We run 48 V telecom power shelves in which several mains rectifiers stand side by side, share the load and float-charge a battery. We need a hot-swap telecom rectifier module for these shelves.

1. Volume: 20,000 a year.
2. Input: single-phase mains, with full output from 200 to 265 V.
3. Output: isolated, adjustable from 45 to 57 V, at least 45 A throughout.
4. Heat: at most 170 W lost at full output. Air enters at the front at up to 45 °C and leaves at the rear at most 20 K warmer. One failed fan must not stop the module.
5. Bay: 111 mm wide and 42.05 mm high inside. Floor and roof are 0.8 mm thick. Shelves are stacked, so nothing may rise above the roof's top face.
6. Backplane: the module's rear face sits 280 mm behind its front face. A floating tongue, 1.6 mm thick, enters it by 8.5 mm, centred 11.4 mm above the underside. Its pads are at 2.54 mm pitch, with mains and earth on the left (seen from the front), then a keying notch 2.2 mm wide, signals, minus and plus. It can be 1 mm out of place each way.
7. Retention: the shelf's roof has a slot from 38 to 47 mm right of the bay's centre. The slot's front edge is 7 mm behind the module's front face.
8. Front: nothing more than 8 mm in front of the face, because of the cabinet door.
9. Mass: at most 2 kg.
10. Swapping: from the front, without tools, with the bus live. Earth connects first and parts last. Power contacts must not break load current.
11. Handling: 100 N, pushed or pulled by hand at the front, does no damage.
12. Safety: a 12 mm finger reaches no fan blade and nothing live. Keep 6.4 mm from mains to output and 2.5 mm from mains to earth. Dry indoor use.
13. Running, limiting and fault must be visible from the front.

**Design reasoning**

**What the brief fixes**

I rate the module at 50 A and 58 V, or 2,900 W, which leaves a tenth of current in hand. With 150 W lost, it draws 3,050 / 200 = 15.3 A at the lowest full-power voltage. The mechanical cases are 100 N on the grip and 100 N from a thumb on the air inlets. The hardest limit is height, because fans, coils and heat sinks must all fit in a body 41 mm high.

**Moving air through a 41 mm body**

1. *Fans at the front.* At the rear the socket's top is 15.4 mm above the underside, which leaves about 25 mm under the roof, too little for a useful fan. The front has the full height.
2. *Two 38 x 38 x 28 mm fans.* A 40 mm fan would leave only 0.2 mm to the sliding face under the 0.8 mm roof. A 38 mm fan leaves 1.5 mm there and 0.7 mm under the roof. For a 15 K rise, inside the 20 K allowed, the air needed is 150 / (1.1 x 1,005 x 15) = 9.0 l/s. Each fan gives 11.3 l/s in free air, so two have pressure in hand, and one is to carry a reduced load.
3. *A bulkhead behind the fans.* It carries them on their standard 30 mm hole square and stops air from running back round them. Their leads pass through a slit grommet.
4. *A pierced rear grille.* Its 87 vents give about 1,640 mm² of opening, so 9.0 l/s passes at about 5.5 m/s.

**Converting 2,900 W with little heat**

5. *A semi-bridgeless boost stage.* A plain bridge ahead of one inductor puts two diodes of about 0.9 V in the line: 0.9 x 15.3 A x 1.8 V = 25 W. Here a small bridge rectifier ties the bus to the idle line and loses 9 W.
6. *A resonant full bridge at a 400 V bus.* The transformer's 30:4 turns give 400 x 4 / 30 = 53.3 V, inside the battery's range. Frequency and bus voltage cover the rest.
7. *Three 390 µF, 450 V capacitors.* Bus ripple is 2,950 / (2π x 50 x 0.00117 x 400) = 20 V.
8. *Three lengths of one heat-sink extrusion.* Each is 68 mm long with eight 1 mm fins and carries four power devices over an insulating pad. The boost sink is the hottest: 2 x 7 + 2 x 11 = 36 W over 0.015 m² of fin. At 45 W/m²K that is about 53 K over the air.

**Swapping on a live bus**

9. *Staggered contacts.* Earth contacts start 2.1 mm behind the socket's face, power contacts 3.6 mm and signals 5.1 mm. On withdrawal the enable signal opens 1.5 mm before power and stops conversion. Each output pole uses six ways with contacts on both sides: 50 / 12 = 4.2 A each, against 7 A rated.
10. *A socket that finds the tongue.* The slot is 1.9 mm high with a 2 mm lead-in all round, and a key fits the tongue's notch. Its ears lie under two board screws, so the insertion force goes mainly into the base and not into solder.
11. *A quarter-turn latch.* The inlets leave a strip only 10 mm wide at the end of the front. A folding handle would cover an inlet, and a sprung sliding tooth would have to be held open while pulling. An 8 mm thumbscrew fits the strip. Behind the front plate it turns a pawl up through a window in the roof and into the shelf's slot. The pawl's ramp takes up the last of the travel.
12. *A leaf spring on the pawl's cam.* It presses with 10 to 15 N and holds the latch at either end of its turn.

**A stiff front and a thin case**

13. *Bezel, plate and bracket in layers.* The bezel guards the inlets. A 3 mm aluminium plate behind it takes the latch's pull and gives 2.8 mm of thread to the bracket's M2.5 screws. A 1.2 mm bracket of S355 steel carries the load into the base's walls.
14. *A 1 mm base and a 0.8 mm wrap-round cover.* A flat lid would need flanges and nuts along the top edges, where the boost inductors come within 1.8 mm of the roof. The cover closes from below instead. At 1.5 mm thick it would add about 0.3 kg and pass the 2 kg limit. The base is 1 mm because the clinch nuts and standoffs chosen need it.
15. *Insulating film in base and cover.* Capacitor leads end 1.6 mm above the floor, and the inductors are 1.8 mm from the roof. Both are less than the 2.5 mm required.

**Making 20,000 a year**

- Cover, base, brackets and grille: progressive dies. This asks for one thickness per piece and reliefs at the bends.
- Front plate: stamped, then drilled and tapped in a jig.
- Bezel, latch pad and lens strip: injection moulded, with no undercuts. The bezel and the lenses have draft.
- Thumbscrew: cold-headed, so its steps only narrow toward the tip.
- Pawl and leaf: stamped from hard stainless strip. The pawl's ramp is ground and the leaf is bent.
- Heat sinks: extruded, sawn, drilled and tapped.
- Liners, thermal pads and badge: cut with steel-rule dies.
- Boards: four-layer main board with heavy copper, two upright control cards and a lamp board.
- Bought: fans, magnetics, semiconductors, capacitors, socket, headers and fasteners.

**Putting it together**

1. Press standoffs and nuts into the base, then stick in its liner.
2. Screw the power devices to their sinks. Load the main board, solder it, and steady the heavy parts with silicone.
3. Lower the board onto the standoffs and screw it down.
4. Fit the grille, then the bulkhead with its fans and leaf spring.
5. Build the front on its bracket, rivet the thumbscrew to the pawl, and fit lenses and lamp board. Screw the front on with the leaf held aside.
6. Sleeve, plug in and tie the leads.
7. Slide the lined cover on from the rear, screw it from below and add the badge.

**Check against the brief**

1. Volume: the processes suit it; not costed.
2. Input: to be tested.
3. Output: designed for 50 A up to 58 V; to be tested, as is sharing the load with other modules.
4. Heat and air: to be tested. Devices and fans lose 105 W of the 170 W allowed; coils and the rest are still to be summed. The boost sink comes to about 98 °C in 45 °C air, and the module is to cut its current at 100 °C, so the margin is thin and the sink needs more fin area or air. With one fan stopped it is to run at half current; the air lost back through that fan must be worked out.
5. Bay: the 110 x 41 mm body fits. The locked pawl reaches 42.8 mm above the bay's floor, and the roof's top face is at 42.85 mm. If the module lifts in its 1.05 mm of play, the pawl stands above the roof. Missed at that worst place. A shorter tooth would lose hold, since it enters the roof by only 0.75 mm. The play under the roof must therefore be taken up near the latch before release, as a lifted pawl could foul the shelf stacked above. Even then only 0.05 mm is left, less than the thumbscrew's play in its hole, so the locked pawl's height must be checked on built modules. The model still lacks anything to take up the play under the roof.
6. Backplane: met sideways and in height. The socket's mouth is at 280 mm, its slot is centred at 11.4 mm, and lead-in and slot take up 2.15 mm, against the tongue's 1 mm plus the module's 1.05 mm of lift. If the tongue can also be 1 mm out in depth, it is missed: 8.5 + 1 = 9.5 mm, and the slot is 9 mm deep. The buyer must say; a deeper socket would then be needed.
7. Retention: met for position. The pawl stands 40.3 to 45 mm right of centre, with its front face at 7.1 mm.
8. Front: met; the thumbscrew stands 5.1 mm out.
9. Mass: met, at 1.75 kg.
10. Swapping: no tool is needed and the contact order is met; live swapping is to be tested. The model shows nothing yet to limit inrush from the live bus into the output; that must be added. The pawl's ramp draws the module in only over the last 1 mm, so the hand must push it that far first.
11. Handling: to be tested. The inlet guard sees about 40 MPa under a thumb. I estimate 180 MPa in the front bracket, but only while it is screwed to the plate; alone it would have little in hand. Whether fingers can hold 100 N on an 8 mm knob is also open. So is the bending of thumbscrew and pawl if the knob is pulled while locked, since the shelf then holds the pawl about 11 mm off the screw's axis. Both must be worked out before release; the knob has 2.9 mm of room to grow longer.
12. Safety: finger access is met, since the front guard passes only about 7 mm and the roof window leaves 11.5 mm between the fans. The insulation is to be tested, and its distances checked once the boards' tracks are drawn.
13. Lamps: met, with three lenses of 5.6 mm.

One further trade-off is that the capacitors carry full load for only about 10 ms after the mains fails. The battery on the bus covers longer gaps.

design.py (build123d, millimetres) builds the pieces and their assembly, and ends with product, the parts list, where each made piece names the folder of its shop programs. Its other words: bodies: what moves as one, the first standing still; joins: how the copies of a body hold; joints: a tree, each at 0 in the pose drawn; holds_by: the pair that keeps a setting, or hand, or load; stops: copies that meet at the end of a range; cables: drawn only; order: each copy with the way it comes from, and how far; show: about six seconds of the product at work; bends: pressed aside as the other moves; part_of: the larger machine; in_place: wound, tied or threaded where it sits; yearly: how many are made in a year; spec: the ratings, loads, sizes and flows of such a product; tools: tool points with their payload. Part 1 of 2:

FILE: design.py
"""Hot-swap telecom rectifier module, 1U: 230 V in, 48 V 50 A out."""
import math

from build123d import *


WIDTH, HEIGHT, LENGTH = 110, 41, 280
MID = HEIGHT / 2

# Bezel and front plate
BEZEL_T, BEZEL_WALL, BEZEL_RIM, PLATE_T, CORNER_R = 2.5, 1.8, 1.4, 3, 0.6
CASE_Y = BEZEL_T + PLATE_T
INLET_D, INLET_X = 34.5, 27.5
INLETS = [(-INLET_X, 0), (INLET_X, 0)]
COLLAR_D, COLLAR_FLATS, BORE_FLATS = 36.7, 35.7, 33.3  # lines each inlet through the plate
PLATE_PLAY = 0.5
PLATE_INLET = (COLLAR_D + PLATE_PLAY, COLLAR_FLATS + PLATE_PLAY)
GUARD, GUARD_RIB, GUARD_H = 26.7, 1.9, 1.5  # the diamond's side, its rib, and how far it stands out
LOOP, LOOP_RIB, CROSS_RIB, HUB_D, LATTICE_H = 11.8, 1.2, 1.7, 5.2, 0.4
KEEL = 3.2  # the cross is this much deeper at the back, to bear a thumb
NECK_W, FORK_X, FORK_SPREAD = 4.2, 20.5, 5.8
BADGE_TOP, BADGE_FOOT, BADGE_H, BADGE_T, BADGE_Z = 19.5, 15.5, 3, 0.5, 38.3
BOSS_D, BOSS_L, BOSS_HOLE, BOSS_X, BOSS_UP = 4.6, PLATE_T - 0.2, 1.45, 47, 14.5
BOSSES = [(-BOSS_X, BOSS_UP), (-BOSS_X, -BOSS_UP), (BOSS_X, -BOSS_UP)]
PLATE_SCREWS = [(s * x, up) for x, up in ((48.1, 2.5), (47.3, -8)) for s in (-1, 1)]

# Lamps
LENS_D, LENS_PITCH, LENS_PROUD = 5.6, 9.2, 0.5
LENSES = [(0, LENS_PITCH), (0, 0), (0, -LENS_PITCH)]
LENS_SLOT = (2 * LENS_PITCH + 6.4, 6.4)
LENS_FLANGE, LAMP_W, LAMP_H = 2.5, 14, 36.6
LAMP_SCREWS = [(0, 15.2), (0, -15.2)]
LAMP_WIRES = [(x, y) for x in (-5.3, 5.3) for y in (4.6, -4.6)]

# Latch: a quarter turn of the thumbscrew swings the pawl up through the window, into a slot in the shelf's 0.8 roof
LATCH = (49.3, 14.5)
PAD_W, PAD_REACH, PAD_T, PAD_STEP = 9, 5.5, 1.6, 0.2
KNOB_D, KNOB_H, KNOB_GAP, KNURLS, RECESS, RECESS_W, RECESS_DEEP = 8, 2.5, 0.8, 36, 3.2, 0.8, 1.4
INDEX, TICK = 3.1, 0.5  # one arm of the recess runs on and points at a tick on the pad: up is open, right is locked
SHANK_D, SHANK_PLAY, SQUARE, RIVET_D, RIVET_H = 4.2, 0.2, 2.9, 4.8, 0.8
THRUST_D, END_PLAY = 5.8, 0.2  # the pad's boss, behind the knob's rim
PAWL_T, PAWL_HUB, PAWL_REACH, PAWL_CATCH = 1.5, 4, 9, 1.8
NOSE, FLANK, RAMP, RAMP_ANGLE = 3.15, 3, 1, 32  # the cam on the pawl's hub; the tooth's ramp draws the module home
WASHER_D, WASHER_BORE, WASHER_T = 9, 4.3, 0.8  # nylon M4; two lie between the front plate and the pawl
KNOB_Y, PAWL_Y = -(PAD_T + PAD_STEP + KNOB_GAP), CASE_Y + 2 * WASHER_T

# Detent: a leaf on the fan bracket presses the cam with 10 N, and past centre turns the pawl against either stop with 20 N mm
LEAF_L, LEAF_W, LEAF_T, LEAF_R, LEAF_Y, LEAF_Z = 31.5, 9, 0.5, 2, 38.8, 34
JOG_AT, JOG, JOG_ANGLE, LEAF_FREE = 10.7, 0.9, 25, 5.5
LEAF_RIVETS, LEAF_HOLE = (2.5, 6.8), 2.1

# Case
COVER_T, COVER_R = 0.8, 0.8  # the edges are rounded by the bend
EDGE_BREAK = 0.2  # the cut edges of cover and base: rolled by the punch outside, coined inside
WINDOW_W, WINDOW_Y, WINDOW_R, TAB_W, TAB_L = 90, 30, 1, 20, 13  # the window's corners are rounded
LIP_X, LIP_FAN_X = 43, 48.5  # the cover's lips reach under the base
BASE_W, BASE_T, BASE_R, BASE_TOP, BASE_LOW = 108, 1, 1.2, 27, 10  # the walls are high where brackets are screwed to them
FLOOR = COVER_T + BASE_T
INNER = BASE_W / 2 - BASE_T
FRONT_T, SHEET_T, SHEET_R = 1.2, 1, 1  # front bracket; fan bracket and grille; their bends
WEB_FOOT, STEP_X, FLANGE_FOOT, FLANGE_TOP, WALL_TOP, GRILLE_LIP = 2.2, 49.5, 3.4, 29, 39.6, (99, 6)
FRONT_TOP, GRILLE_TOP = HEIGHT - FRONT_T - SHEET_R, WALL_TOP - SHEET_T - SHEET_R
RELIEF_X, TAB_RELIEF, BROW, INLET_FLATS = 50, TAB_W / 2 + 1.5, 39.9, 32  # the front bracket's web rises to its brow over the inlets
FRONT_REACH, WALL_REACH, SIDE_Z = 23, 12, 11.5
FRONT_TAPS, WALL_TAPS = [(8, SIDE_Z), (18, SIDE_Z)], [(7, SIDE_Z), (7, SIDE_Z + 11)]  # depth and height of a flange's screws
CLINCH_D, SINK_D, CLEAR_D = 4.2, 4.4, 3.4  # holes for M3: self-clinching nut or standoff, countersink, clearance
COVER_SCREWS = [(x, y) for x in (-47, 47) for y in (57, 142, 221)]
VENT, VENT_PITCH, VENT_COLUMNS, VENT_ROWS, VENT_Z = (4.8, 4.2), (5.8, 5.2), 17, 4, 18.8
LOW_VENT_H, LOW_VENT_Z = 2.8, 4.7  # a row under the socket
LINER_T, LINER_W, LINER_Y, LINER_ROOM = 0.25, 103, (42, 278), 4

# Fans: standard 38 x 28, holes on a 30 square
FAN, FAN_T, FAN_HOLES, FAN_BORE, FAN_HUB, FAN_FLANGE, FAN_BLADES = 38, 28, 30, 35.5, 20, 3.5, 5
FAN_Y, FAN_FLATS = 40, 33.4  # the outlet face; flats in the bulkhead's bores leave it a web above and below
FAN_WALL_Y = FAN_Y + SHEET_T
FAN_SEATS = [(x + i * FAN_HOLES / 2, MID + j * FAN_HOLES / 2) for x, _ in INLETS for i in (-1, 1) for j in (-1, 1)]
FAN_THREAD, FAN_COLLAR = 3, 1.1
FAN_NOTCH, FAN_NOTCH_Y, TONGUE_FOOT = FAN + 1, FAN_WALL_Y + 0.5, 1.1
GROMMET_D, GROMMET_Z, LEAD_SLOT, SLEEVE_D = 8, 33.5, 5, 4.8  # the leads are laid in through the slot, with their plugs on

# Boards and heat sinks
PCB_T, STANDOFF_L = 1.6, 5
BOARD_W, BOARD_Y, BOARD_Z = 103, (43.5, 277), COVER_T + STANDOFF_L
DECK = BOARD_Z + PCB_T
EDGE_POSTS = [(x, y) for x in (-47, 47) for y in (47.5, 127)]
EARTH_POST = (-15.5, 258)  # earths the base; bare screw seats on zinc earth the rest
INNER_POSTS = [(27, 190.5), (-14, 172.5), EARTH_POST]  # among the heavy magnetics
SOCKET_POSTS = [(-45, 272), (45, 272)]  # their screws also hold the socket's ears
STANDOFFS = EDGE_POSTS + INNER_POSTS + SOCKET_POSTS
SINK_L, SINK_W, SPINE, FOOT, FIN, UNDERCUT = 68, 18, 4, 3.9, 1, 1.5
FIN_Z = [*[6.4 + 3.5 * k for k in range(4)], *[21.3 + 3 * k for k in range(4)]]  # below and above the devices' screws
SINK_H = FIN_Z[-1] + FIN
SINKS = [(-33, 87, 0), (33, 87, 180), (33, 228.5, 180)]  # boost stage, bridge, rectifier
SINK_FEET = [(-11, -17), (-11, 17)]
SENSOR_X, SENSOR_W, SENSOR_H = -15.5, 3, 1.6  # a groove in the foot, for a thermistor on the board
DEVICE_PITCH, DEVICE_HOLE_Z, DEVICE_T, DEVICE_BACK, FILM_T = 17, 19.6, 5, 2.7, 0.25
DEVICE_Y = [(k - 1.5) * DEVICE_PITCH for k in range(4)]
GBU_T, GBU_L, GBU_H, GBU_HOLE_Z = 3.5, 22, 18.5, 14.8  # the input bridge, an insulated GBU package
GBU_SINK_W, GBU_SPINE, GBU_BOSS, GBU_SINK_FOOT = 7, 2.5, 4.5, 3  # its own sink, between it and the optocouplers
GBU_FIN_Z = [GBU_HOLE_Z + z for z in (-9, -6, -3, 2, 5, 8, 11, 14)]  # the lowest fin keeps clear of the earthed board screw
CARD_H, PFC_CARD_L, DC_CARD_L, CARD_LIFT, PITCH = 29, 46, 56, 0.5, 2.54
HEADER = {2 * k + r + 1: ((r - 0.5) * PITCH, (k - 4.5) * PITCH) for k in range(10) for r in (0, 1)}
CARD_PINS = {n: (y, 5.3 + x) for n, (x, y) in HEADER.items()}
CARD_PLUGS = {"left fan": (-19, 24), "right fan": (-6.5, 24), "lamps": (7, 24)}

SOCKET_W, SOCKET_H, SOCKET_L, SOCKET_OUT, EAR = 83, 8, 15, 11.25, (9, 10, 3)
SLOT_W, SLOT_H, SLOT_DEEP, LEAD_IN = 77, 1.9, 9, 2
CONTACT_W, CONTACT_T, CONTACT_GAP = 1.6, 0.5, 0.9  # the tongue bends each contact 0.35, and the slot lets it stray 0.15
WAYS = {"line": (0, 1), "neutral": (4, 5), "earth": (8, 9), "signal": (13, 14), "minus": range(17, 23), "plus": range(24, 30)}
SETBACK = {"earth": 2, "signal": 5}  # earth makes first, power at 3.5, enable last
SOCKET_WINDOW = (SOCKET_W + 1, SOCKET_H + 0.6)

# Leads of the large parts: their diameter, and each pin's number and place
LEADS = {
    "transistor": (1.3, [(1, 0, -5.45), (2, 0, 0), (3, 0, 5.45)]),  # TO-247
    "diode": (1.3, [(1, 0, -5.45), (2, 0, 5.45)]),
    "bulk": (1.75, [(1, 5, 0), (2, -5, 0)]),
    "rectifier": (1.3, [(k + 1, 0, (k - 1.5) * 2 * PITCH) for k in range(4)]),  # GBU
    "boost": (1.5, [(1, 9, 0), (2, -9, 0)]),
    "choke": (1.5, [(1, -7.5, 5), (2, -7.5, -5), (3, 7.5, 5), (4, 7.5, -5)]),
    "resonant": (1.5, [(1, 0, -8), (2, 0, 8)]),
    "transformer": (2, [(1, -8, -14.5), (2, 8, -14.5), *[(n, x, 14.5) for n, xs in ((3, (-16, -12)), (4, (0, 4)), (5, (12, 16))) for x in xs]]),
    "gate": (0.6, [(1, -4.2, -5), (2, -1.4, -5), (3, 1.4, -5), (4, 4.2, -5), (5, 1.4, 5), (6, 4.2, 5)]),
    "flyback": (0.8, [(1, -2, -7.5), (2, -7.5, -7.5), (3, 4.5, -7.5), (4, 7.5, -7.5), (5, 4, 7.5), (6, -4, 7.5)]),
    "filter": (2, [(1, -2, -5), (1, 2, -5), (2, -2, 5), (2, 2, 5)]),
    "header": (0.75, [(n, x, y) for n, (x, y) in HEADER.items()]),
    "socket": (0.85, [(2 * k + r + 1, (k - 14.5) * PITCH, (r - 0.5) * PITCH) for ways in WAYS.values() for k in ways for r in (0, 1)]),
}
LEAD_PLAY, LEAD_OUT = 0.25, 1.1


def on_board(x, y, turn=0):
    return Location((x, y, DECK), (0, 0, turn))


def on_front(x, up, y):
    """A place on the front, measured from its middle; the piece's z points out of the product."""
    return Location((x, y, MID + up), (90, 0, 0))


SINK_AT = [on_board(*sink) for sink in SINKS]
SEATS = [sink * Pos(FILM_T + DEVICE_BACK, y) for sink in SINK_AT for y in DEVICE_Y]
PLACES = {  # the large parts on the main board, by their reference
    "D1": ("diode", SEATS[0]), "D2": ("diode", SEATS[2]), "Q1": ("transistor", SEATS[1]), "Q2": ("transistor", SEATS[3]),
    **{f"Q{3 + k}": ("transistor", seat) for k, seat in enumerate(SEATS[7:3:-1] + SEATS[:7:-1])},
    "C1": ("bulk", on_board(-5.5, 62.5)), "C2": ("bulk", on_board(-5.5, 98.5)), "C3": ("bulk", on_board(-2, 134.3)),
    "L1": ("choke", on_board(-35, 242)), "L2": ("choke", on_board(-35, 221)),
    "L3": ("boost", on_board(-40.5, 146, 90)), "L4": ("boost", on_board(-40.5, 177, 90)), "D9": ("rectifier", on_board(-27.5, 181)),
    "L5": ("resonant", on_board(27.5, 141.5)), "L6": ("filter", on_board(8, 228.7)),
    "T1": ("transformer", on_board(31, 169.5)), "T2": ("flyback", on_board(1, 169)),
    "T3": ("gate", on_board(17.5, 78)), "T4": ("gate", on_board(17.5, 112)),
    "J1": ("socket", on_board(0, LENGTH - SOCKET_OUT)),
    "J2": ("header", on_board(-23, 144)), "J3": ("header", on_board(-3.5, 236)),
}
UP = (Align.CENTER, Align.CENTER, Align.MIN)
DOWN = (Align.CENTER, Align.CENTER, Align.MAX)


def both_sides(half):
    """An outline from its right half, listed from the bottom up."""
    return half + [(-x, y, r) for x, y, r in reversed(half)]


def rounded(corners):
    """A face from corners (x, y, radius)."""
    with BuildSketch(mode=Mode.PRIVATE) as face:
        Polygon(*[c[:2] for c in corners], align=None)
        for x, y, r in corners:
            if r:
                fillet(face.vertices().sort_by_distance((x, y, 0))[0], r)
    return face.sketch


# The front

def flatted(d, flats):
    with BuildSketch(mode=Mode.PRIVATE) as outline:
        Circle(d / 2)
        Rectangle(flats, flats, mode=Mode.INTERSECT)
    return outline.sketch


def pad_outline(inset=0):
    with BuildSketch(mode=Mode.PRIVATE) as outline:
        Circle(PAD_W / 2 - inset)
        Rectangle(PAD_REACH - inset, PAD_W - 2 * inset, align=(Align.MIN, Align.CENTER))
        fillet(outline.vertices().group_by(Axis.X)[-1], 0.3)
    return outline.sketch


def spigot_outline(grow=0):
    with BuildSketch(mode=Mode.PRIVATE) as outline:
        Circle(4 + grow)
        Rectangle(4 + grow, 8 + 2 * grow, align=(Align.MIN, Align.CENTER))
        fillet(outline.vertices().group_by(Axis.X)[-1], 2 + grow)
    return outline.sketch


def rib(*stations):
    """A rib on the bezel's face through stations (x, y, width, height)."""
    with BuildPart(mode=Mode.PRIVATE) as part:
        for x, y, width, height in stations:
            with BuildSketch(Plane.YZ.offset(x)):
                top = max(width / 2 - 0.5 * height - 0.1, 0.15)
                Polygon((y - width / 2, BEZEL_T), (y + width / 2, BEZEL_T), (y + top, BEZEL_T + height), (y - top, BEZEL_T + height), align=None)
        loft(ruled=True)
    return part.part


def guard():
    """The diamond over the right inlet, with its lattice and the ribs that run out from its corners."""
    back, top, rim = BEZEL_T - BEZEL_WALL, BEZEL_T + GUARD_H, INLET_D / 2 + 0.05
    with BuildPart(mode=Mode.PRIVATE) as lattice:
        with BuildSketch(Plane.XY.offset(back)):
            RectangleRounded(LOOP, LOOP, 1.8, rotation=45)
            RectangleRounded(LOOP - 2 * LOOP_RIB, LOOP - 2 * LOOP_RIB, 0.7, rotation=45, mode=Mode.SUBTRACT)
            for turn in (45, -45):
                Rectangle(GUARD - GUARD_RIB, CROSS_RIB, rotation=turn)
            Circle(HUB_D / 2)
        extrude(amount=BEZEL_WALL + LATTICE_H)
        fillet(lattice.edges().group_by(Axis.Z)[-1], 0.3)
        for turn in (45, -45):
            with BuildSketch(Plane.XY.offset(back)):
                Rectangle(GUARD, CROSS_RIB, rotation=turn)
            extrude(amount=-KEEL, taper=1)
    with BuildPart(mode=Mode.PRIVATE) as part:
        with BuildSketch(Plane.XY.offset(back)):
            RectangleRounded(GUARD + 0.2, GUARD + 0.2, 2, rotation=45)
        extrude(amount=top - back, taper=2)
        with BuildSketch(Plane.XY.offset(top)):
            RectangleRounded(GUARD - 2 * GUARD_RIB, GUARD - 2 * GUARD_RIB, 1.5, rotation=45)
        extrude(amount=back - top, taper=2, mode=Mode.SUBTRACT)
        fillet(part.edges().group_by(Axis.Z)[-1], 0.45)
        add(lattice.part)
        neck = GUARD_H - 0.1
        add(rib((rim, 0, NECK_W + 0.6, neck), (MID - 0.2, 0, NECK_W, 0.1)), rotation=(0, 0, 90))
        add(rib((rim, 0, NECK_W + 0.6, neck), (rim + 1.6, 0, NECK_W - 1, 0.3)), rotation=(0, 0, -90))
        for turn, end, tip in ((0, WIDTH / 2 - INLET_X - 0.4, (0.5, 0.1)), (180, INLET_X, (1.5, 0.3))):
            add(rib((rim, 0, NECK_W + 0.4, neck), (FORK_X, 0, NECK_W, neck)), rotation=(0, 0, turn))
            for side in (-1, 1):
                add(rib((FORK_X, side * NECK_W / 5, 0.6 * NECK_W, neck), (end, side * FORK_SPREAD, *tip)), rotation=(0, 0, turn))
    return part.part


def make_bezel():
    hollow, right = BEZEL_T - BEZEL_WALL, Pos(INLET_X, 0) * guard()
    with BuildPart() as bezel:
        with BuildSketch():
            RectangleRounded(WIDTH, HEIGHT, CORNER_R)
        extrude(amount=BEZEL_T, taper=1)
        with BuildSketch():  # hollow back, with lands round the openings
            RectangleRounded(WIDTH - 2 * BEZEL_RIM, HEIGHT - 2 * BEZEL_RIM, 1)
            with Locations(*INLETS):
                Circle(MID - 0.7, mode=Mode.SUBTRACT)
            with Locations(*BOSSES):
                Circle(BOSS_D / 2 + 0.6, mode=Mode.SUBTRACT)
            with Locations(LATCH):
                Rectangle(PAD_W + 2, PAD_W + 2, mode=Mode.SUBTRACT)
        extrude(amount=hollow, mode=Mode.SUBTRACT)
        with BuildSketch():
            with Locations(*INLETS):
                add(flatted(COLLAR_D, COLLAR_FLATS))
        extrude(amount=-PLATE_T + 0.1, taper=1)
        with Locations(*[(x, y, -BOSS_L) for x, y in BOSSES]):
            Cone(BOSS_D / 2 - 0.05, BOSS_D / 2, BOSS_L, align=UP)
            Cone(BOSS_HOLE / 2 + 0.03, BOSS_HOLE / 2 - 0.03, BOSS_L + BEZEL_T - 1, align=UP, mode=Mode.SUBTRACT)
        with Locations(*[(x, y, hollow) for x, y in INLETS]):
            Cone(INLET_D / 2, INLET_D / 2 + 0.04, BEZEL_WALL, align=UP, mode=Mode.SUBTRACT)
        with BuildSketch(Plane.XY.offset(-PLATE_T)):
            with Locations(*INLETS):
                add(flatted(INLET_D + 0.1, BORE_FLATS))
        extrude(amount=PLATE_T + hollow, taper=1, mode=Mode.SUBTRACT)
        add([right, right.mirror(Plane.YZ)])
        with BuildSketch():
            with Locations(*LENSES):
                Circle(LENS_D / 2 + 0.15)
            with Locations(LATCH):
                add(spigot_outline(0.1))
        extrude(amount=BEZEL_T + GUARD_H, mode=Mode.SUBTRACT)
    return bezel.part


PLATE_HOLES = [(BOSSES, BOSS_D + PLATE_PLAY), ([LATCH], SHANK_D + SHANK_PLAY)]
PLATE_TAPS, PLATE_THREAD = PLATE_SCREWS + LAMP_SCREWS, 2.5


def make_front_plate():
    with BuildPart() as plate:
        with BuildSketch():
            RectangleRounded(WIDTH, HEIGHT, CORNER_R)
            with Locations(*INLETS):
                add(flatted(*PLATE_INLET), mode=Mode.SUBTRACT)
            SlotOverall(*LENS_SLOT, rotation=90, mode=Mode.SUBTRACT)
            for places, d in PLATE_HOLES + [(PLATE_TAPS, PLATE_THREAD)]:
                with Locations(*places):
                    Circle(d / 2, mode=Mode.SUBTRACT)
        extrude(amount=PLATE_T)
    return plate.part


BADGE = both_sides([(BADGE_FOOT / 2, -BADGE_H / 2, 0), (BADGE_TOP / 2, BADGE_H / 2, 0)])


def make_badge():
    with BuildPart() as badge:
        extrude(rounded(BADGE), BADGE_T)
    return badge.part


def make_lens_strip():
    reach = CASE_Y + FRONT_T + LENS_PROUD
    with BuildPart() as strip:
        with BuildSketch():
            RectangleRounded(LENS_D + 2, LAMP_H - 0.6, 2)
            with Locations(*LAMP_SCREWS):
                Circle(1.5, mode=Mode.SUBTRACT)
        extrude(amount=-LENS_FLANGE)
        with Locations(*LENSES):
            Cone(LENS_D / 2 + 0.1, LENS_D / 2, reach, align=UP)
        fillet(strip.edges().group_by(Axis.Z)[-1], 0.4)
        with Locations(*[(x, y, -LENS_FLANGE) for x, y in LENSES]):  # each lamp shines up a hollow
            Cone(1.6, 1.4, LENS_FLANGE + reach - 1.8, align=UP, mode=Mode.SUBTRACT)
    return strip.part


def make_latch_pad():
    with BuildPart() as pad:
        extrude(pad_outline(), PAD_T)
        extrude(pad_outline(0.45), PAD_T + PAD_STEP)
        extrude(spigot_outline(), -BEZEL_T + 0.1)  # keyed in the bezel
        with PolarLocations(PAD_W / 2, 2, angular_range=180), Locations((0, 0, PAD_T + PAD_STEP)):
            Box(PAD_W - THRUST_D - 1, TICK, TICK, align=DOWN, mode=Mode.SUBTRACT)
        Cylinder(THRUST_D / 2, -KNOB_Y - END_PLAY, align=UP)
        Hole((SHANK_D + SHANK_PLAY) / 2)
    return pad.part


SHANK_L = PAWL_Y - KNOB_Y
KNOB_R = 0.7
TAIL = math.pi * RIVET_D ** 2 / 4 * RIVET_H / SQUARE ** 2  # the length of square that is riveted over the pawl

def make_thumbscrew(riveted=True):
    with BuildPart() as screw:
        Cylinder(KNOB_D / 2, KNOB_H, align=UP)
        fillet(screw.edges().sort_by(Axis.Z)[-1], KNOB_R)
        with BuildSketch():
            with PolarLocations(KNOB_D / 2, KNURLS):
                Rectangle(0.25, 0.25, rotation=45)
        extrude(amount=KNOB_H - 1, mode=Mode.SUBTRACT)
        with Locations((0, 0, KNOB_H)):
            for turn in (0, 90):
                Box(RECESS, RECESS_W, RECESS_DEEP, rotation=(0, 0, turn), align=DOWN, mode=Mode.SUBTRACT)
            Box(RECESS_W, INDEX, RECESS_DEEP, align=(Align.CENTER, Align.MIN, Align.MAX), mode=Mode.SUBTRACT)
        Cylinder(SHANK_D / 2, SHANK_L, align=DOWN)
        Box(SQUARE, SQUARE, SHANK_L + PAWL_T, align=DOWN)
        with Locations((0, 0, -SHANK_L - PAWL_T)):
            Cylinder(RIVET_D / 2, RIVET_H, align=DOWN) if riveted else Box(SQUARE, SQUARE, TAIL, align=DOWN)
    return screw.part

# The pawl hangs open. Its heel then meets the front bracket's bend; a quarter turn on, its tooth meets the window's edge.
HEEL, THROAT, TOOTH = INNER - FRONT_T - 0.2 - LATCH[0], LATCH[0] - WINDOW_W / 2, MID - LATCH[1] + PAWL_CATCH
PAWL = [(HEEL, -PAWL_REACH, 0.8), (HEEL, -PAWL_HUB, 0.8), (FLANK, -HEEL, 2), (NOSE, NOSE, 1.1), (-PAWL_HUB, FLANK, 3),
        (-PAWL_HUB, -THROAT, 0.8), (-TOOTH, -THROAT, 0.8), (-TOOTH, -PAWL_REACH, 0.8)]
# The ramp is deepest at the corner that rises first, and runs out at the tooth's far end, which bears when locked.
RAMP_EDGE = [(-TOOTH, -THROAT), (-TOOTH - RAMP / math.tan(math.radians(RAMP_ANGLE)), -PAWL_REACH)]


def make_pawl():
    near, far = (Vector(x, y, PAWL_T - RAMP) for x, y in RAMP_EDGE)
    with BuildPart() as pawl:
        with BuildSketch():
            add(rounded(PAWL))
            Rectangle(SQUARE + 0.1, SQUARE + 0.1, mode=Mode.SUBTRACT)
        extrude(amount=PAWL_T)
        split(bisect_by=Plane(near, z_dir=Vector(0, 0, 1).rotate(Axis(near, far - near), RAMP_ANGLE)), keep=Keep.BOTTOM)
    return pawl.part


def make_detent_spring():
    top, mitre = JOG_AT + JOG / math.tan(math.radians(JOG_ANGLE)), LEAF_T * math.tan(math.radians(JOG_ANGLE / 2))
    with BuildPart() as leaf:
        with BuildSketch(Plane.XZ):
            add(rounded([(0, 0, 0), (JOG_AT, 0, LEAF_R + LEAF_T), (top, JOG, LEAF_R), (LEAF_L, JOG, 0), (LEAF_L, JOG + LEAF_T, 0),
                         (top - mitre, JOG + LEAF_T, LEAF_R + LEAF_T), (JOG_AT - mitre, LEAF_T, LEAF_R), (0, LEAF_T, 0)]))
        extrude(amount=LEAF_W / 2, both=True)
        ends = leaf.edges().filter_by(Axis.Z).group_by(Axis.X)
        fillet(ends[0] + ends[-1], LEAF_T)
        with Locations(*[(x, 0, LEAF_T) for x in LEAF_RIVETS]):
            Hole(LEAF_HOLE / 2)
    return leaf.part


# The case

def cut_edges(sheet, radius):
    """The rim of that face of a channel whose bends have this radius, but for the end that lies against the front plate."""
    seams = [e for f in sheet.faces().filter_by(GeomType.CYLINDER) if math.isclose(f.radius, radius) for e in f.edges().filter_by(Axis.Y)]
    skin = [f for f in sheet.faces() if any(e in seams for e in f.edges())]
    return [e for f in skin for e in f.outer_wire().edges() if e not in seams and e.center().Y > CASE_Y + EDGE_BREAK]


def make_cover():
    outer = COVER_R + COVER_T
    with BuildPart() as cover:
        with BuildSketch(Plane.XZ.offset(-CASE_Y)):
            with Locations((0, MID)):
                RectangleRounded(WIDTH, HEIGHT, outer)
                RectangleRounded(WIDTH - 2 * COVER_T, HEIGHT - 2 * COVER_T, COVER_R, mode=Mode.SUBTRACT)
            Rectangle(2 * LIP_X, HEIGHT, mode=Mode.SUBTRACT)
        extrude(amount=CASE_Y - LENGTH)
        for z, width, end in ((HEIGHT, WINDOW_W, WINDOW_Y), (0, 2 * LIP_FAN_X, FAN_NOTCH_Y)):
            with BuildSketch(Plane.XY.offset(z)):
                RectangleRounded(width, 2 * end, WINDOW_R)
            extrude(amount=COVER_T, both=True, mode=Mode.SUBTRACT)
        chamfer(cut_edges(cover, outer) + cut_edges(cover, COVER_R), EDGE_BREAK)
        with Locations(*[Location(place, (180, 0, 0)) for place in COVER_SCREWS]):
            CounterSinkHole(CLEAR_D / 2, SINK_D / 2, COVER_T, 90)
    return cover.part


SIDE_HOLES = [(CASE_Y + y, z) for y, z in FRONT_TAPS] + [(end - y, z) for end in (FAN_WALL_Y, LENGTH) for y, z in WALL_TAPS]
SIDE_SCREWS = [Location((s * BASE_W / 2, y, z), (0, s * 90, 0)) for y, z in SIDE_HOLES for s in (-1, 1)]
LOW_Y = (FAN_WALL_Y, LENGTH - WALL_REACH)  # the walls are low between these
SIDE_NUTS = [screw * Location((0, 0, -BASE_T - (FRONT_T if k < 2 * len(FRONT_TAPS) else SHEET_T)), (180, 0, 0)) for k, screw in enumerate(SIDE_SCREWS)]


def make_base():
    with BuildPart() as base:
        with BuildSketch(Plane.XZ.offset(-CASE_Y)):
            with Locations((0, BASE_TOP)):
                RectangleRounded(BASE_W, 2 * (BASE_TOP - COVER_T), BASE_R + BASE_T)
                RectangleRounded(2 * INNER, 2 * (BASE_TOP - FLOOR), BASE_R, mode=Mode.SUBTRACT)
                Rectangle(WIDTH, HEIGHT, align=(Align.CENTER, Align.MIN), mode=Mode.SUBTRACT)
        extrude(amount=CASE_Y - LENGTH)
        with BuildSketch(Plane.YZ):
            with Locations((sum(LOW_Y) / 2, BASE_LOW + MID)):
                RectangleRounded(LOW_Y[1] - LOW_Y[0], HEIGHT, 2)
        extrude(amount=WIDTH, both=True, mode=Mode.SUBTRACT)
        with BuildSketch():  # the fans reach 0.3 into the floor
            with Locations(*INLETS):
                RectangleRounded(FAN_NOTCH, 2 * FAN_NOTCH_Y, 0.5)
            with Locations(*STANDOFFS, *COVER_SCREWS):
                Circle(CLINCH_D / 2)
        extrude(amount=FLOOR, mode=Mode.SUBTRACT)
        chamfer(cut_edges(base, BASE_R + BASE_T) + cut_edges(base, BASE_R), EDGE_BREAK)
        with Locations(*SIDE_SCREWS):
            CounterSinkHole(CLEAR_D / 2, SINK_D / 2, BASE_T, 90)
    return base.part


FRONT_X, BEND_X = (INNER - t - SHEET_R for t in (FRONT_T, SHEET_T))  # where a bracket's web ends and its flange begins
FOOT_STEP = [(STEP_X, WEB_FOOT, 0.4), (STEP_X, FLANGE_FOOT, 0.4)]
TONGUE = [(INLET_X - FAN / 2, WEB_FOOT, 0.4), (INLET_X - FAN / 2, TONGUE_FOOT, 0.4), (INLET_X + FAN / 2, TONGUE_FOOT, 0.4), (INLET_X + FAN / 2, WEB_FOOT, 0.4)]
FRONT_WEB = [*TONGUE, *FOOT_STEP, (FRONT_X, FLANGE_FOOT, 0), (FRONT_X, FLANGE_TOP, 0), (RELIEF_X, FLANGE_TOP, 0.6), (RELIEF_X, BROW, 1),
             (TAB_RELIEF, BROW, 0.4), (TAB_RELIEF, FRONT_TOP, 0.6)]
GRILLE_WEB = [*FOOT_STEP, (BEND_X, FLANGE_FOOT, 0), (BEND_X, GRILLE_TOP, 0)]
FAN_WEB = [*TONGUE, *FOOT_STEP, (BEND_X, FLANGE_FOOT, 0), (BEND_X, WALL_TOP, 0)]
COLUMNS = [(i - (VENT_COLUMNS - 1) / 2) * VENT_PITCH[0] for i in range(VENT_COLUMNS)]
VENTS = [*[(x, VENT_Z + j * VENT_PITCH[1], VENT[1]) for x in COLUMNS for j in range(-2, VENT_ROWS) if j >= 0 or abs(x) > SOCKET_W / 2],
         *[(x, LOW_VENT_Z, LOW_VENT_H) for x in COLUMNS[1:-1]]]  # place and height


def channel(t, web, top, reach, taps):
    """A web across the case, with a flange against each wall of the base, holed for clinch nuts."""
    with BuildPart(mode=Mode.PRIVATE) as part:
        with BuildSketch(Plane.XZ.offset(-FLANGE_FOOT)):
            with Locations((0, reach)):
                RectangleRounded(2 * INNER, 2 * reach, SHEET_R + t)
                RectangleRounded(2 * (INNER - t), 2 * (reach - t), SHEET_R, mode=Mode.SUBTRACT)
                Rectangle(WIDTH, 2 * reach, align=(Align.CENTER, Align.MIN), mode=Mode.SUBTRACT)
        extrude(amount=FLANGE_FOOT - top)
        fillet(part.edges().filter_by(Axis.X).group_by(Axis.Z)[-1], 1)
        Box(2 * (INNER - t - SHEET_R), 2 * HEIGHT, 2 * t, mode=Mode.SUBTRACT)
        extrude(rounded(both_sides(web)), t)
        with Locations(*[Location((s * (INNER - t), height, depth), (0, -s * 90, 0)) for depth, height in taps for s in (-1, 1)]):
            Hole(CLINCH_D / 2, t)
    return part.part


def top_flange(t, root, width, length):
    """A flange that is bent over from the top edge of a web."""
    outer = SHEET_R + t
    with BuildPart(mode=Mode.PRIVATE) as part:
        with BuildSketch(Plane.YZ):
            with Locations((root, outer)):
                Circle(outer)
                Circle(SHEET_R, mode=Mode.SUBTRACT)
                Rectangle(outer, outer, align=(Align.MIN, Align.MAX), mode=Mode.INTERSECT)
            with Locations((root + SHEET_R, outer)):
                Rectangle(t, length - outer, align=Align.MIN)
        extrude(amount=width / 2, both=True)
        fillet(part.edges().filter_by(Axis.Y).group_by(Axis.Z)[-1], 0.5)
    return part.part


# Holes in the front bracket, which is seen from behind: (x, height, diameter)
FRONT_HOLES = [(-x, MID + up, d) for places, d in ((BOSSES, 2.4), (PLATE_TAPS, 2.9)) for x, up in places]
NOTCH = (-LATCH[0] - 1, MID + LATCH[1] + 1, WASHER_D + 3, WASHER_D + 3, 4)  # clears the latch's washers: middle, sides, radius


def make_front_bracket():  # only its tab is seen, in the window
    with BuildPart() as bracket:
        add(channel(FRONT_T, FRONT_WEB, FLANGE_TOP, FRONT_REACH, FRONT_TAPS))
        add(top_flange(FRONT_T, FRONT_TOP, TAB_W, TAB_L))
        with BuildSketch():
            with Locations(*[(x, MID) for x, _ in INLETS]):
                add(flatted(INLET_D + 0.2, INLET_FLATS))
            for x, y, d in FRONT_HOLES:
                with Locations((x, y)):
                    Circle(d / 2)
            with Locations((0, MID)):
                SlotOverall(*LENS_SLOT, rotation=90)
            with Locations(NOTCH[:2]):
                RectangleRounded(*NOTCH[2:])
        extrude(amount=FRONT_T, mode=Mode.SUBTRACT)
    return bracket.part


def make_fan_bracket():  # the bulkhead between the fans' bay and the live parts
    with BuildPart() as bracket:
        add(channel(SHEET_T, FAN_WEB, WALL_TOP, WALL_REACH, WALL_TAPS))
        with BuildSketch():
            with Locations(*[(x, MID) for x, _ in INLETS]):
                add(flatted(FAN_BORE, FAN_FLATS))
        extrude(amount=SHEET_T, mode=Mode.SUBTRACT)
        with Locations((0, GROMMET_Z)):
            Hole(GROMMET_D / 2, SHEET_T)
            Box(LEAD_SLOT, HEIGHT, SHEET_T, align=(Align.CENTER, Align.MIN, Align.MIN), mode=Mode.SUBTRACT)
        with Locations(*FAN_SEATS):
            Cylinder((FAN_THREAD + SHEET_T) / 2, FAN_COLLAR, align=DOWN)
            Hole(FAN_THREAD / 2)
        with Locations(*[Location((INNER, LEAF_Z, FAN_WALL_Y - LEAF_Y + x), (0, 90, 0)) for x in LEAF_RIVETS]):
            Hole(LEAF_HOLE / 2, SHEET_T)
    return bracket.part


def make_grille():
    with BuildPart() as grille:
        add(channel(SHEET_T, GRILLE_WEB, GRILLE_TOP, WALL_REACH, WALL_TAPS))
        add(top_flange(SHEET_T, GRILLE_TOP, *GRILLE_LIP))
        with BuildSketch():
            for height in (VENT[1], LOW_VENT_H):
                with Locations(*[(x, z) for x, z, h in VENTS if h == height]):
                    RectangleRounded(VENT[0], height, 0.4)
            with Locations((0, DECK + SOCKET_H / 2)):
                RectangleRounded(*SOCKET_WINDOW, 0.5)
        extrude(amount=SHEET_T, mode=Mode.SUBTRACT)
    return grille.part


# The base's liner reaches out under the live leads wherever the standoffs and nuts leave room
POSTS, WAIST, LINER_HOLE = sorted({y for _, y in EDGE_POSTS + SOCKET_POSTS + COVER_SCREWS}), 42.5, 5.5
WINGS = [(a + LINER_ROOM, b - LINER_ROOM) for a, b in zip(POSTS, POSTS[1:]) if b - a > 5 * LINER_ROOM]
BASE_LINER = both_sides([(WAIST, LINER_Y[0], 2), *[(x, y, 1) for a, b in WINGS for x, y in ((WAIST, a), (LINER_W / 2, a), (LINER_W / 2, b), (WAIST, b))],
                         (WAIST, LINER_Y[1], 2)])
COVER_LINER = both_sides([(LINER_W / 2, y, 2) for y in LINER_Y])


def make_liner(outline, holes=()):
    with BuildPart() as liner:
        extrude(rounded(outline), LINER_T)
        for place in holes:
            with Locations(place):
                Hole(LINER_HOLE / 2)
    return liner.part


def make_base_liner():
    return make_liner(BASE_LINER, INNER_POSTS)


def make_cover_liner():
    return make_liner(COVER_LINER)


# Heat sinks and boards

SINK_SECTION = [(-UNDERCUT, 0), (-UNDERCUT, UNDERCUT), (0, FOOT - 1), (0, SINK_H),
                *[corner for z, below in reversed(list(zip(FIN_Z, [FOOT] + [z + FIN for z in FIN_Z])))
                  for corner in ((-SINK_W, z + FIN), (-SINK_W, z), (-SPINE, z), (-SPINE, below))], (-SINK_W, FOOT), (-SINK_W, 0),
                *[(SENSOR_X + s * SENSOR_W / 2, z) for s, z in ((-1, 0), (-1, SENSOR_H), (1, SENSOR_H), (1, 0))]]
SINK_R = 0.4


def make_heat_sink():
    with BuildPart() as sink:
        with BuildSketch(Plane.XZ):
            Polygon(*SINK_SECTION, align=None)
            fillet(vertices(), SINK_R)
        extrude(amount=SINK_L / 2, both=True)
        with Locations(*[Location((0, y, DEVICE_HOLE_Z), (0, 90, 0)) for y in DEVICE_Y]):
            Hole(1.5, SPINE + 1)
        with Locations(*SINK_FEET):
            Cylinder(1.5, FOOT, align=UP, mode=Mode.SUBTRACT)
    return sink.part


GBU_ROOTS = [GBU_BOSS if below < GBU_HOLE_Z < above else GBU_SPINE for below, above in zip(GBU_FIN_Z, GBU_FIN_Z[1:])]
GBU_SECTION = [(0, GBU_SINK_FOOT), (GBU_SPINE, GBU_SINK_FOOT),
               *[corner for z, below, above in zip(GBU_FIN_Z, [GBU_SPINE, *GBU_ROOTS], [*GBU_ROOTS, 0])
                 for corner in ((below, z), (GBU_SINK_W, z), (GBU_SINK_W, z + FIN), (above, z + FIN))]]


def make_input_bridge_sink():
    with BuildPart() as sink:
        with BuildSketch(Plane.XZ):
            Polygon(*GBU_SECTION, align=None)
            fillet(vertices(), SINK_R)
        extrude(amount=GBU_L / 2, both=True)
        with Locations(Location((0, 0, GBU_HOLE_Z), (0, -90, 0))):
            Hole(1.5, GBU_BOSS + 1)
    return sink.part


FILM_L, FILM_Z, FILM_HOLE = SINK_L + 2, (2, SINK_H - 2), 3.1


def make_thermal_pad():
    with BuildPart() as pad:
        with BuildSketch():
            with Locations((0, sum(FILM_Z) / 2)):
                RectangleRounded(FILM_L, FILM_Z[1] - FILM_Z[0], 1)
            with Locations(*[(y, DEVICE_HOLE_Z) for y in DEVICE_Y]):
                Circle(FILM_HOLE / 2, mode=Mode.SUBTRACT)
        extrude(amount=FILM_T)
    return pad.part


SINK_SCREWS = [tuple((sink * Pos(*foot)).position)[:2] for sink in SINK_AT for foot in SINK_FEET]


def make_main_board():
    with BuildPart() as board:
        with BuildSketch():
            with Locations((0, sum(BOARD_Y) / 2)):
                RectangleRounded(BOARD_W, BOARD_Y[1] - BOARD_Y[0], 1)
            with Locations(*STANDOFFS, *SINK_SCREWS):
                Circle(1.6, mode=Mode.SUBTRACT)
            for kind, place in PLACES.values():
                d, pins = LEADS[kind]
                with Locations(*[tuple((place * Pos(x, y)).position)[:2] for _, x, y in pins]):
                    Circle((d + LEAD_PLAY) / 2, mode=Mode.SUBTRACT)
        extrude(amount=PCB_T)
    return board.part


def make_card(length):
    with BuildPart() as card:
        with BuildSketch():
            with Locations((0, (CARD_H + CARD_LIFT) / 2)):
                RectangleRounded(length, CARD_H - CARD_LIFT, 1)
            with Locations(*CARD_PINS.values()):
                Circle((LEADS["header"][0] + LEAD_PLAY) / 2, mode=Mode.SUBTRACT)
        extrude(amount=PCB_T)
    return card.part


def make_primary_card():
    return make_card(PFC_CARD_L)


def make_secondary_card():
    return make_card(DC_CARD_L)


def make_lamp_board():
    with BuildPart() as board:
        with BuildSketch():
            RectangleRounded(LAMP_W, LAMP_H, 1)
            with Locations(*LAMP_SCREWS):
                Circle(1.35, mode=Mode.SUBTRACT)
            with Locations(*LAMP_WIRES):
                Circle(0.4, mode=Mode.SUBTRACT)
        extrude(amount=PCB_T)
    return board.part


# Bought parts, drawn to their outside sizes

def leads(kind, top=1, length=PCB_T + LEAD_OUT):
    d, pins = LEADS[kind]
    with Locations(*[(x, y, -length) for _, x, y in pins]):
        Cylinder(d / 2, length + top, align=UP)


def make_device(kind):  # TO-247
    with BuildPart() as device:
        with Locations((DEVICE_T / 2 - DEVICE_BACK, 0, DEVICE_HOLE_Z + 6.15)):
            Box(DEVICE_T, 15.9, 21, align=DOWN)
        with Locations(Location((0, 0, DEVICE_HOLE_Z), (0, 90, 0))):
            Hole(1.8, DEVICE_T)
        with Locations(*[(x, y, DEVICE_HOLE_Z + 6.15 - 21) for _, x, y in LEADS[kind][1]]):
            Box(0.6, 2.4, 4.4, align=DOWN)  # the leads' shoulders stay above the board
        leads(kind, 5)
    return device.part


BODIES = {"bulk": (35, 35, 25), "boost": (30, 20, 31), "choke": (25, 15, 26), "resonant": (22, 21, 20), "transformer": (38, 34, 30),
          "gate": (12, 13, 12), "flyback": (20, 19, 16), "filter": (16, 14, 16), "rectifier": (GBU_T, GBU_L, GBU_H),
          "header": (2 * PITCH, 10 * PITCH, PITCH)}  # width, length, height


def make_bulk_capacitor():
    d, _, h = BODIES["bulk"]
    with BuildPart() as can:
        Cylinder(d / 2, h, align=UP)
        fillet(can.edges().filter_by(GeomType.CIRCLE), 1)
        leads("bulk", length=4)
    return can.part


def make_bridge_rectifier():
    with BuildPart() as rectifier:
        with Locations((0, 0, 2)):
            Box(*BODIES["rectifier"], align=UP)
        with Locations(Location((0, 0, GBU_HOLE_Z), (0, 90, 0))):
            Hole(1.8, GBU_T)
        leads("rectifier", 3)
    return rectifier.part


def make_toroid(kind):
    d, length, h = BODIES[kind]
    with BuildPart() as toroid:
        with Locations(Location((0, 0, h - d / 2), (90, 0, 0))):
            Cylinder(d / 2, length)
            Cylinder(d / 6, length, mode=Mode.SUBTRACT)
        fillet(toroid.edges().filter_by(GeomType.CIRCLE), d / 8)
        Box(d - 6, length, 2, align=UP)
        leads(kind)
    return toroid.part


def make_ferrite(kind):
    width, length, h = BODIES[kind]
    with BuildPart() as ferrite:
        Box(width, 0.6 * length, h, align=UP)
        with Locations((0, 0, h / 2)):
            Box(0.8 * width, length, 0.7 * h, mode=Mode.SUBTRACT)
            Cylinder(0.38 * width, 0.7 * h)  # the winding
        Box(width, length, 0.1 * h, align=UP)
        leads(kind)
    return ferrite.part

def make_header():  # 2 x 10, right angle
    d, back = LEADS["header"][0], -PITCH - PCB_T - LEAD_OUT
    with BuildPart() as header:
        Box(*BODIES["header"], align=UP)
        leads("header")
        for n, (x, y) in HEADER.items():
            with Locations((x, y, 0)):
                Box(d + 0.1, d + 0.1, CARD_PINS[n][1] + d, align=UP)
            with Locations(Location((back, y, CARD_PINS[n][1]), (0, 90, 0))):
                Cylinder(d / 2, x - back, align=UP)
    return header.part

def make_socket():
    ways = [((k - 14.5) * PITCH, SOCKET_OUT - LEAD_IN, SOCKET_H / 2) for ways in WAYS.values() for k in ways]
    with BuildPart() as socket:
        with Locations((0, SOCKET_OUT - SOCKET_L / 2)):
            Box(SOCKET_W, SOCKET_L, SOCKET_H, align=UP)
        with Locations(*[(x, y - LENGTH + SOCKET_OUT) for x, y in SOCKET_POSTS]):
            Box(*EAR, align=UP)
            Hole(1.6)
        with BuildSketch(Plane.XZ.offset(-SOCKET_OUT)):
            with Locations((0, SOCKET_H / 2)):
                Rectangle(SLOT_W + 2 * LEAD_IN, SLOT_H + 2 * LEAD_IN)
        extrude(amount=LEAD_IN, taper=45, mode=Mode.SUBTRACT)
        with Locations((0, SOCKET_OUT - SLOT_DEEP / 2, SOCKET_H / 2)):
            Box(SLOT_W, SLOT_DEEP, SLOT_H, mode=Mode.SUBTRACT)
        with BuildSketch():  # a pointed key, between the mains and the output
            with Locations((-3.5 * PITCH, SOCKET_OUT - LEAD_IN)):
                Polygon((-1, -SLOT_DEEP), (1, -SLOT_DEEP), (1, -1.5), (0, 0), (-1, -1.5), align=None)
        extrude(amount=SOCKET_H)
        with Locations(*ways):  # each pair of contacts bends in a pocket
            Box(CONTACT_W + 0.2, SOCKET_OUT - 1, 4.4, align=(Align.CENTER, Align.MAX, Align.CENTER), mode=Mode.SUBTRACT)
        add(make_socket_contacts(CONTACT_W - 0.04), mode=Mode.SUBTRACT)  # their roots are pressed in
        leads("socket")
    return socket.part


def make_socket_contacts(width=CONTACT_W):
    with BuildPart(mode=Mode.PRIVATE) as contacts:
        for name, ways in WAYS.items():
            tip = SOCKET_OUT - SETBACK.get(name, 3.5) - 0.1
            face = [(-3, 1), (tip - 3, 1), (tip - 1.5, CONTACT_GAP / 2), (tip, 1.1)]
            with BuildSketch(*[Plane.YZ.offset((k - 14.5) * PITCH) for k in ways]):
                for s in (-1, 1):
                    Polygon(*[(y, SOCKET_H / 2 + s * z) for y, z in face + [(y, z + CONTACT_T) for y, z in face[::-1]]][::s], align=None)
            extrude(amount=width / 2, both=True)
    return contacts.part


def make_fan_frame():
    with BuildPart() as frame:
        with BuildSketch(Plane.XY, Plane.XY.offset(FAN_T - FAN_FLANGE)):
            RectangleRounded(FAN, FAN, (FAN - FAN_HOLES) / 2)
        extrude(amount=FAN_FLANGE)
        Cylinder(FAN / 2 - 0.5, FAN_T, align=UP)
        with GridLocations(FAN_HOLES, FAN_HOLES, 2, 2):
            Cylinder(3.3, FAN_T, align=UP)
            Cylinder(1.75, FAN_T, align=UP, mode=Mode.SUBTRACT)
        Cylinder(FAN_BORE / 2, FAN_T, align=UP, mode=Mode.SUBTRACT)
        Cylinder(FAN_HUB / 2, 8, align=UP)  # motor
        with PolarLocations((FAN_BORE + FAN_HUB) / 4, 4):
            Box((FAN_BORE - FAN_HUB) / 2 + 1, 1.5, 6, align=UP)
    return frame.part


def make_fan_rotor():
    low, high = 8.4, FAN_T - 1
    with BuildPart() as blade:
        for r, lean in ((FAN_HUB / 2 - 3, 58), (FAN_BORE / 2 + 1, 42)):
            c, s = math.cos(math.radians(lean)), math.sin(math.radians(lean))
            half = 0.4 * (high - low) / s
            with BuildSketch(Plane((r, 0, (low + high) / 2), (0, c, s), (1, 0, 0))):
                with BuildLine():
                    ThreePointArc((-half, 0), (0, 2), (half, 0))
                    ThreePointArc((half, 0), (0, 1), (-half, 0))
                make_face()
        loft()
        Cylinder(FAN_BORE / 2 - 0.6, high, align=UP, mode=Mode.INTERSECT)
    with BuildPart() as rotor:
        with Locations((0, 0, low)):
            Cylinder(FAN_HUB / 2, high - low, align=UP)
        fillet(rotor.edges().sort_by(Axis.Z)[-1], 1.5)
        with PolarLocations(0, FAN_BLADES):
            add(blade.part)
    return rotor.part


def make_grommet():
    with BuildPart() as grommet:
        with Locations((0, 0, SHEET_T + 0.9), (0, 0, -0.9)):
            Cylinder(GROMMET_D / 2 + 2, 1.8)
        fillet(grommet.edges().filter_by(GeomType.CIRCLE), 0.7)
        Cylinder(GROMMET_D / 2, SHEET_T, align=UP)
        Hole(2.5)
    return grommet.part


CAPTIVE = 1.2  # a combination screw's two washers


def make_screw(d, length, head, high=0, socket=0):
    """A pan or button head on z = 0, or without a height a countersunk one under it; a cross recess, or a hexagon socket."""
    with BuildPart(mode=Mode.PRIVATE) as screw:
        if high:
            Cylinder(head / 2, high, align=UP)
            fillet(screw.edges().sort_by(Axis.Z)[-1], high * (0.85 if socket else 0.5))
        else:
            Cone(d / 2, head / 2, (head - d) / 2, align=DOWN)
        Cylinder(d / 2, length, align=DOWN)
        with BuildSketch(Plane.XY.offset(high)):
            if socket:
                RegularPolygon(socket / 2, 6, major_radius=False)
            else:
                for turn in (0, 90):
                    Rectangle(0.8 * d, 0.2 * d, rotation=turn)
        extrude(amount=-0.4 * d, mode=Mode.SUBTRACT)
    return screw.part


def make_combination_screw(length):
    """An M3 pan head screw with its captive flat washer on z = 0 and its spring washer on that."""
    with BuildPart() as screw:
        Cylinder(3, 0.5, align=UP)
        Cylinder(2.6, CAPTIVE, align=UP)
        with Locations((0, 0, CAPTIVE)):
            add(make_screw(3, length, 5.5, 2))
    return screw.part


def make_clinch_nut():
    with BuildPart() as nut:
        Cylinder(3.15, 1.5, align=UP)
        Cylinder(CLINCH_D / 2, 0.9, align=DOWN)
        Hole(1.5)
    return nut.part


def make_rivet():
    grip = LEAF_T + SHEET_T
    with BuildPart() as rivet:
        with Locations((0, 0, -0.3), (0, 0, grip + 0.3)):
            Cylinder(1.75, 0.6)
        Cylinder(LEAF_HOLE / 2, grip, align=UP)
    return rivet.part


CABLE_TIE_BUNDLE, CABLE_TIE_W, CABLE_TIE_T = SLEEVE_D, 2.5, 1
CABLE_TIE_HEAD_L, CABLE_TIE_HEAD_W, CABLE_TIE_HEAD_H = 5, 4.7, 3.6


def make_cable_tie_tie():
    r = CABLE_TIE_BUNDLE / 2
    with BuildPart() as tie:
        with Locations((-r - CABLE_TIE_T / 2, 0, -r - CABLE_TIE_HEAD_H / 2)):
            Box(CABLE_TIE_HEAD_L, CABLE_TIE_HEAD_W, CABLE_TIE_HEAD_H)
            fillet(tie.edges().filter_by(Axis.Z), CABLE_TIE_HEAD_L / 5)
            fillet(tie.faces().sort_by(Axis.Z)[0].edges(), CABLE_TIE_T / 3)
            Box(CABLE_TIE_T * 2, CABLE_TIE_W + 0.6, CABLE_TIE_HEAD_H, mode=Mode.SUBTRACT)  # the slot for the tail
            Box(CABLE_TIE_T, CABLE_TIE_W, CABLE_TIE_HEAD_H)  # the tail, cut flush
        with BuildSketch(Plane.XZ):  # the strap leaves the head sideways and comes back down into it
            Circle(r + CABLE_TIE_T)
            with Locations((-(r + CABLE_TIE_T) / 2, -(r + CABLE_TIE_T) / 2)):
                Rectangle(r + CABLE_TIE_T, r + CABLE_TIE_T)
            Circle(r, mode=Mode.SUBTRACT)
            with Locations((-r / 2, -r / 2)):
                Rectangle(r, r, mode=Mode.SUBTRACT)
        extrude(amount=CABLE_TIE_W / 2, both=True)
    return tie.part


def make_ring(outer, bore, height):
    """A washer or a standoff."""
    with BuildPart(mode=Mode.PRIVATE) as ring:
        Cylinder(outer / 2, height, align=UP)
        Hole(bore / 2)
    return ring.part


BACK = Rot(180, 0, 0)  # turns a screw on the front round, to go in from behind
BRACKET_Y = CASE_Y + FRONT_T
TIE_Y = FAN_Y - 4.3  # against the grommet
LAMP_Y = BRACKET_Y + LENS_FLANGE + PCB_T
CARD_AT = {ref: PLACES[ref][1] * Pos(-PITCH - PCB_T, 0) * Plane.YZ.location for ref in ("J2", "J3")}
FAN_AT = [on_front(x, 0, FAN_Y) for x, _ in INLETS]
LEAF_AT = Plane((INNER - SHEET_T - LEAF_T, LEAF_Y, LEAF_Z), (0, -1, 0), (1, 0, 0)).location


def at(*refs):
    return [PLACES[ref][1] for ref in refs]


if __name__ == "__main__":
    frame, rotor, sink, film, header = make_fan_frame(), make_fan_rotor(), make_heat_sink(), make_thermal_pad(), make_header()
    transistor, diode, can = make_device("transistor"), make_device("diode"), make_bulk_capacitor()
    boost, choke, gate = make_toroid("boost"), make_toroid("choke"), make_ferrite("gate")
    case_screw, board_screw, long_screw = make_screw(3, 4, SINK_D), make_combination_screw(6), make_combination_screw(10)
    fan_screw, sink_screw = (make_screw(3, length, 5.7, 1.65, socket=2) for length in (30, 6))
    bezel_screw = make_screw(1.8, 5, 3.6, 1.5)
    plate_screw, lamp_screw = (make_screw(PLATE_THREAD, length, 5, 2.1) for length in (4, 8))
    standoff, clinch_nut, rivet = make_ring(CLINCH_D, 3, STANDOFF_L), make_clinch_nut(), make_rivet()
    washer = make_ring(WASHER_D, WASHER_BORE, WASHER_T)
    assembly = Compound(children=[
        Location() * make_base(),  # Base-1
        Location() * make_cover(),  # Cover-1
        on_front(0, 0, BEZEL_T) * make_bezel(),  # Bezel-1
        on_front(0, 0, CASE_Y) * make_front_plate(),  # Front plate-1
        Location((0, CASE_Y, 0), (90, 180, 0)) * make_front_bracket(),  # Front bracket-1
        on_front(0, -MID, FAN_WALL_Y) * make_fan_bracket(),  # Fan bracket-1
        on_front(0, -MID, LENGTH) * make_grille(),  # Grille-1
        on_front(0, BADGE_Z - MID, 0) * make_badge(),  # Badge-1
        on_front(0, 0, BRACKET_Y) * make_lens_strip(),  # Lens strip-1
        on_front(0, 0, LAMP_Y) * make_lamp_board(),  # Lamp board-1
        on_front(*LATCH, 0) * make_latch_pad(),  # Latch pad-1
        on_front(*LATCH, KNOB_Y) * make_thumbscrew(),  # Thumbscrew-1
        *[on_front(*LATCH, PAWL_Y - k * WASHER_T) * washer for k in (0, 1)],  # Friction washer
        on_front(*LATCH, PAWL_Y + PAWL_T) * make_pawl(),  # Pawl-1
        LEAF_AT * make_detent_spring(),  # Detent spring-1
        *[LEAF_AT * Pos(x, 0) * rivet for x in LEAF_RIVETS],  # Spring rivet
        *[place * frame for place in FAN_AT],  # Fan frame
        *[place * rotor for place in FAN_AT],  # Fan rotor
        on_front(0, GROMMET_Z - MID, FAN_WALL_Y) * make_grommet(),  # Grommet-1
        Pos(0, TIE_Y, GROMMET_Z) * make_cable_tie_tie(),  # Cable tie-1
        Pos(0, 0, FLOOR) * make_base_liner(),  # Base liner-1
        Pos(0, 0, HEIGHT - COVER_T - LINER_T) * make_cover_liner(),  # Cover liner-1
        Pos(0, 0, BOARD_Z) * make_main_board(),  # Main board-1
        CARD_AT["J2"] * make_primary_card(),  # Primary card-1
        CARD_AT["J3"] * make_secondary_card(),  # Secondary card-1
        *[place * header for place in at("J2", "J3")],  # Card header
        *[place * sink for place in SINK_AT],  # Heat sink
        *[place * Plane.YZ.location * film for place in SINK_AT],  # Thermal pad
        *[place * diode for place in at("D1", "D2")],  # Boost diode
        *[place * transistor for place in at("Q1", "Q2")],  # Boost transistor
        *[place * transistor for place in at("Q3", "Q4", "Q5", "Q6")],  # Bridge transistor
        *[place * transistor for place in at("Q7", "Q8", "Q9", "Q10")],  # Rectifier transistor
        *[place * can for place in at("C1", "C2", "C3")],  # Bulk capacitor
        *[place * choke for place in at("L1", "L2")],  # Input choke
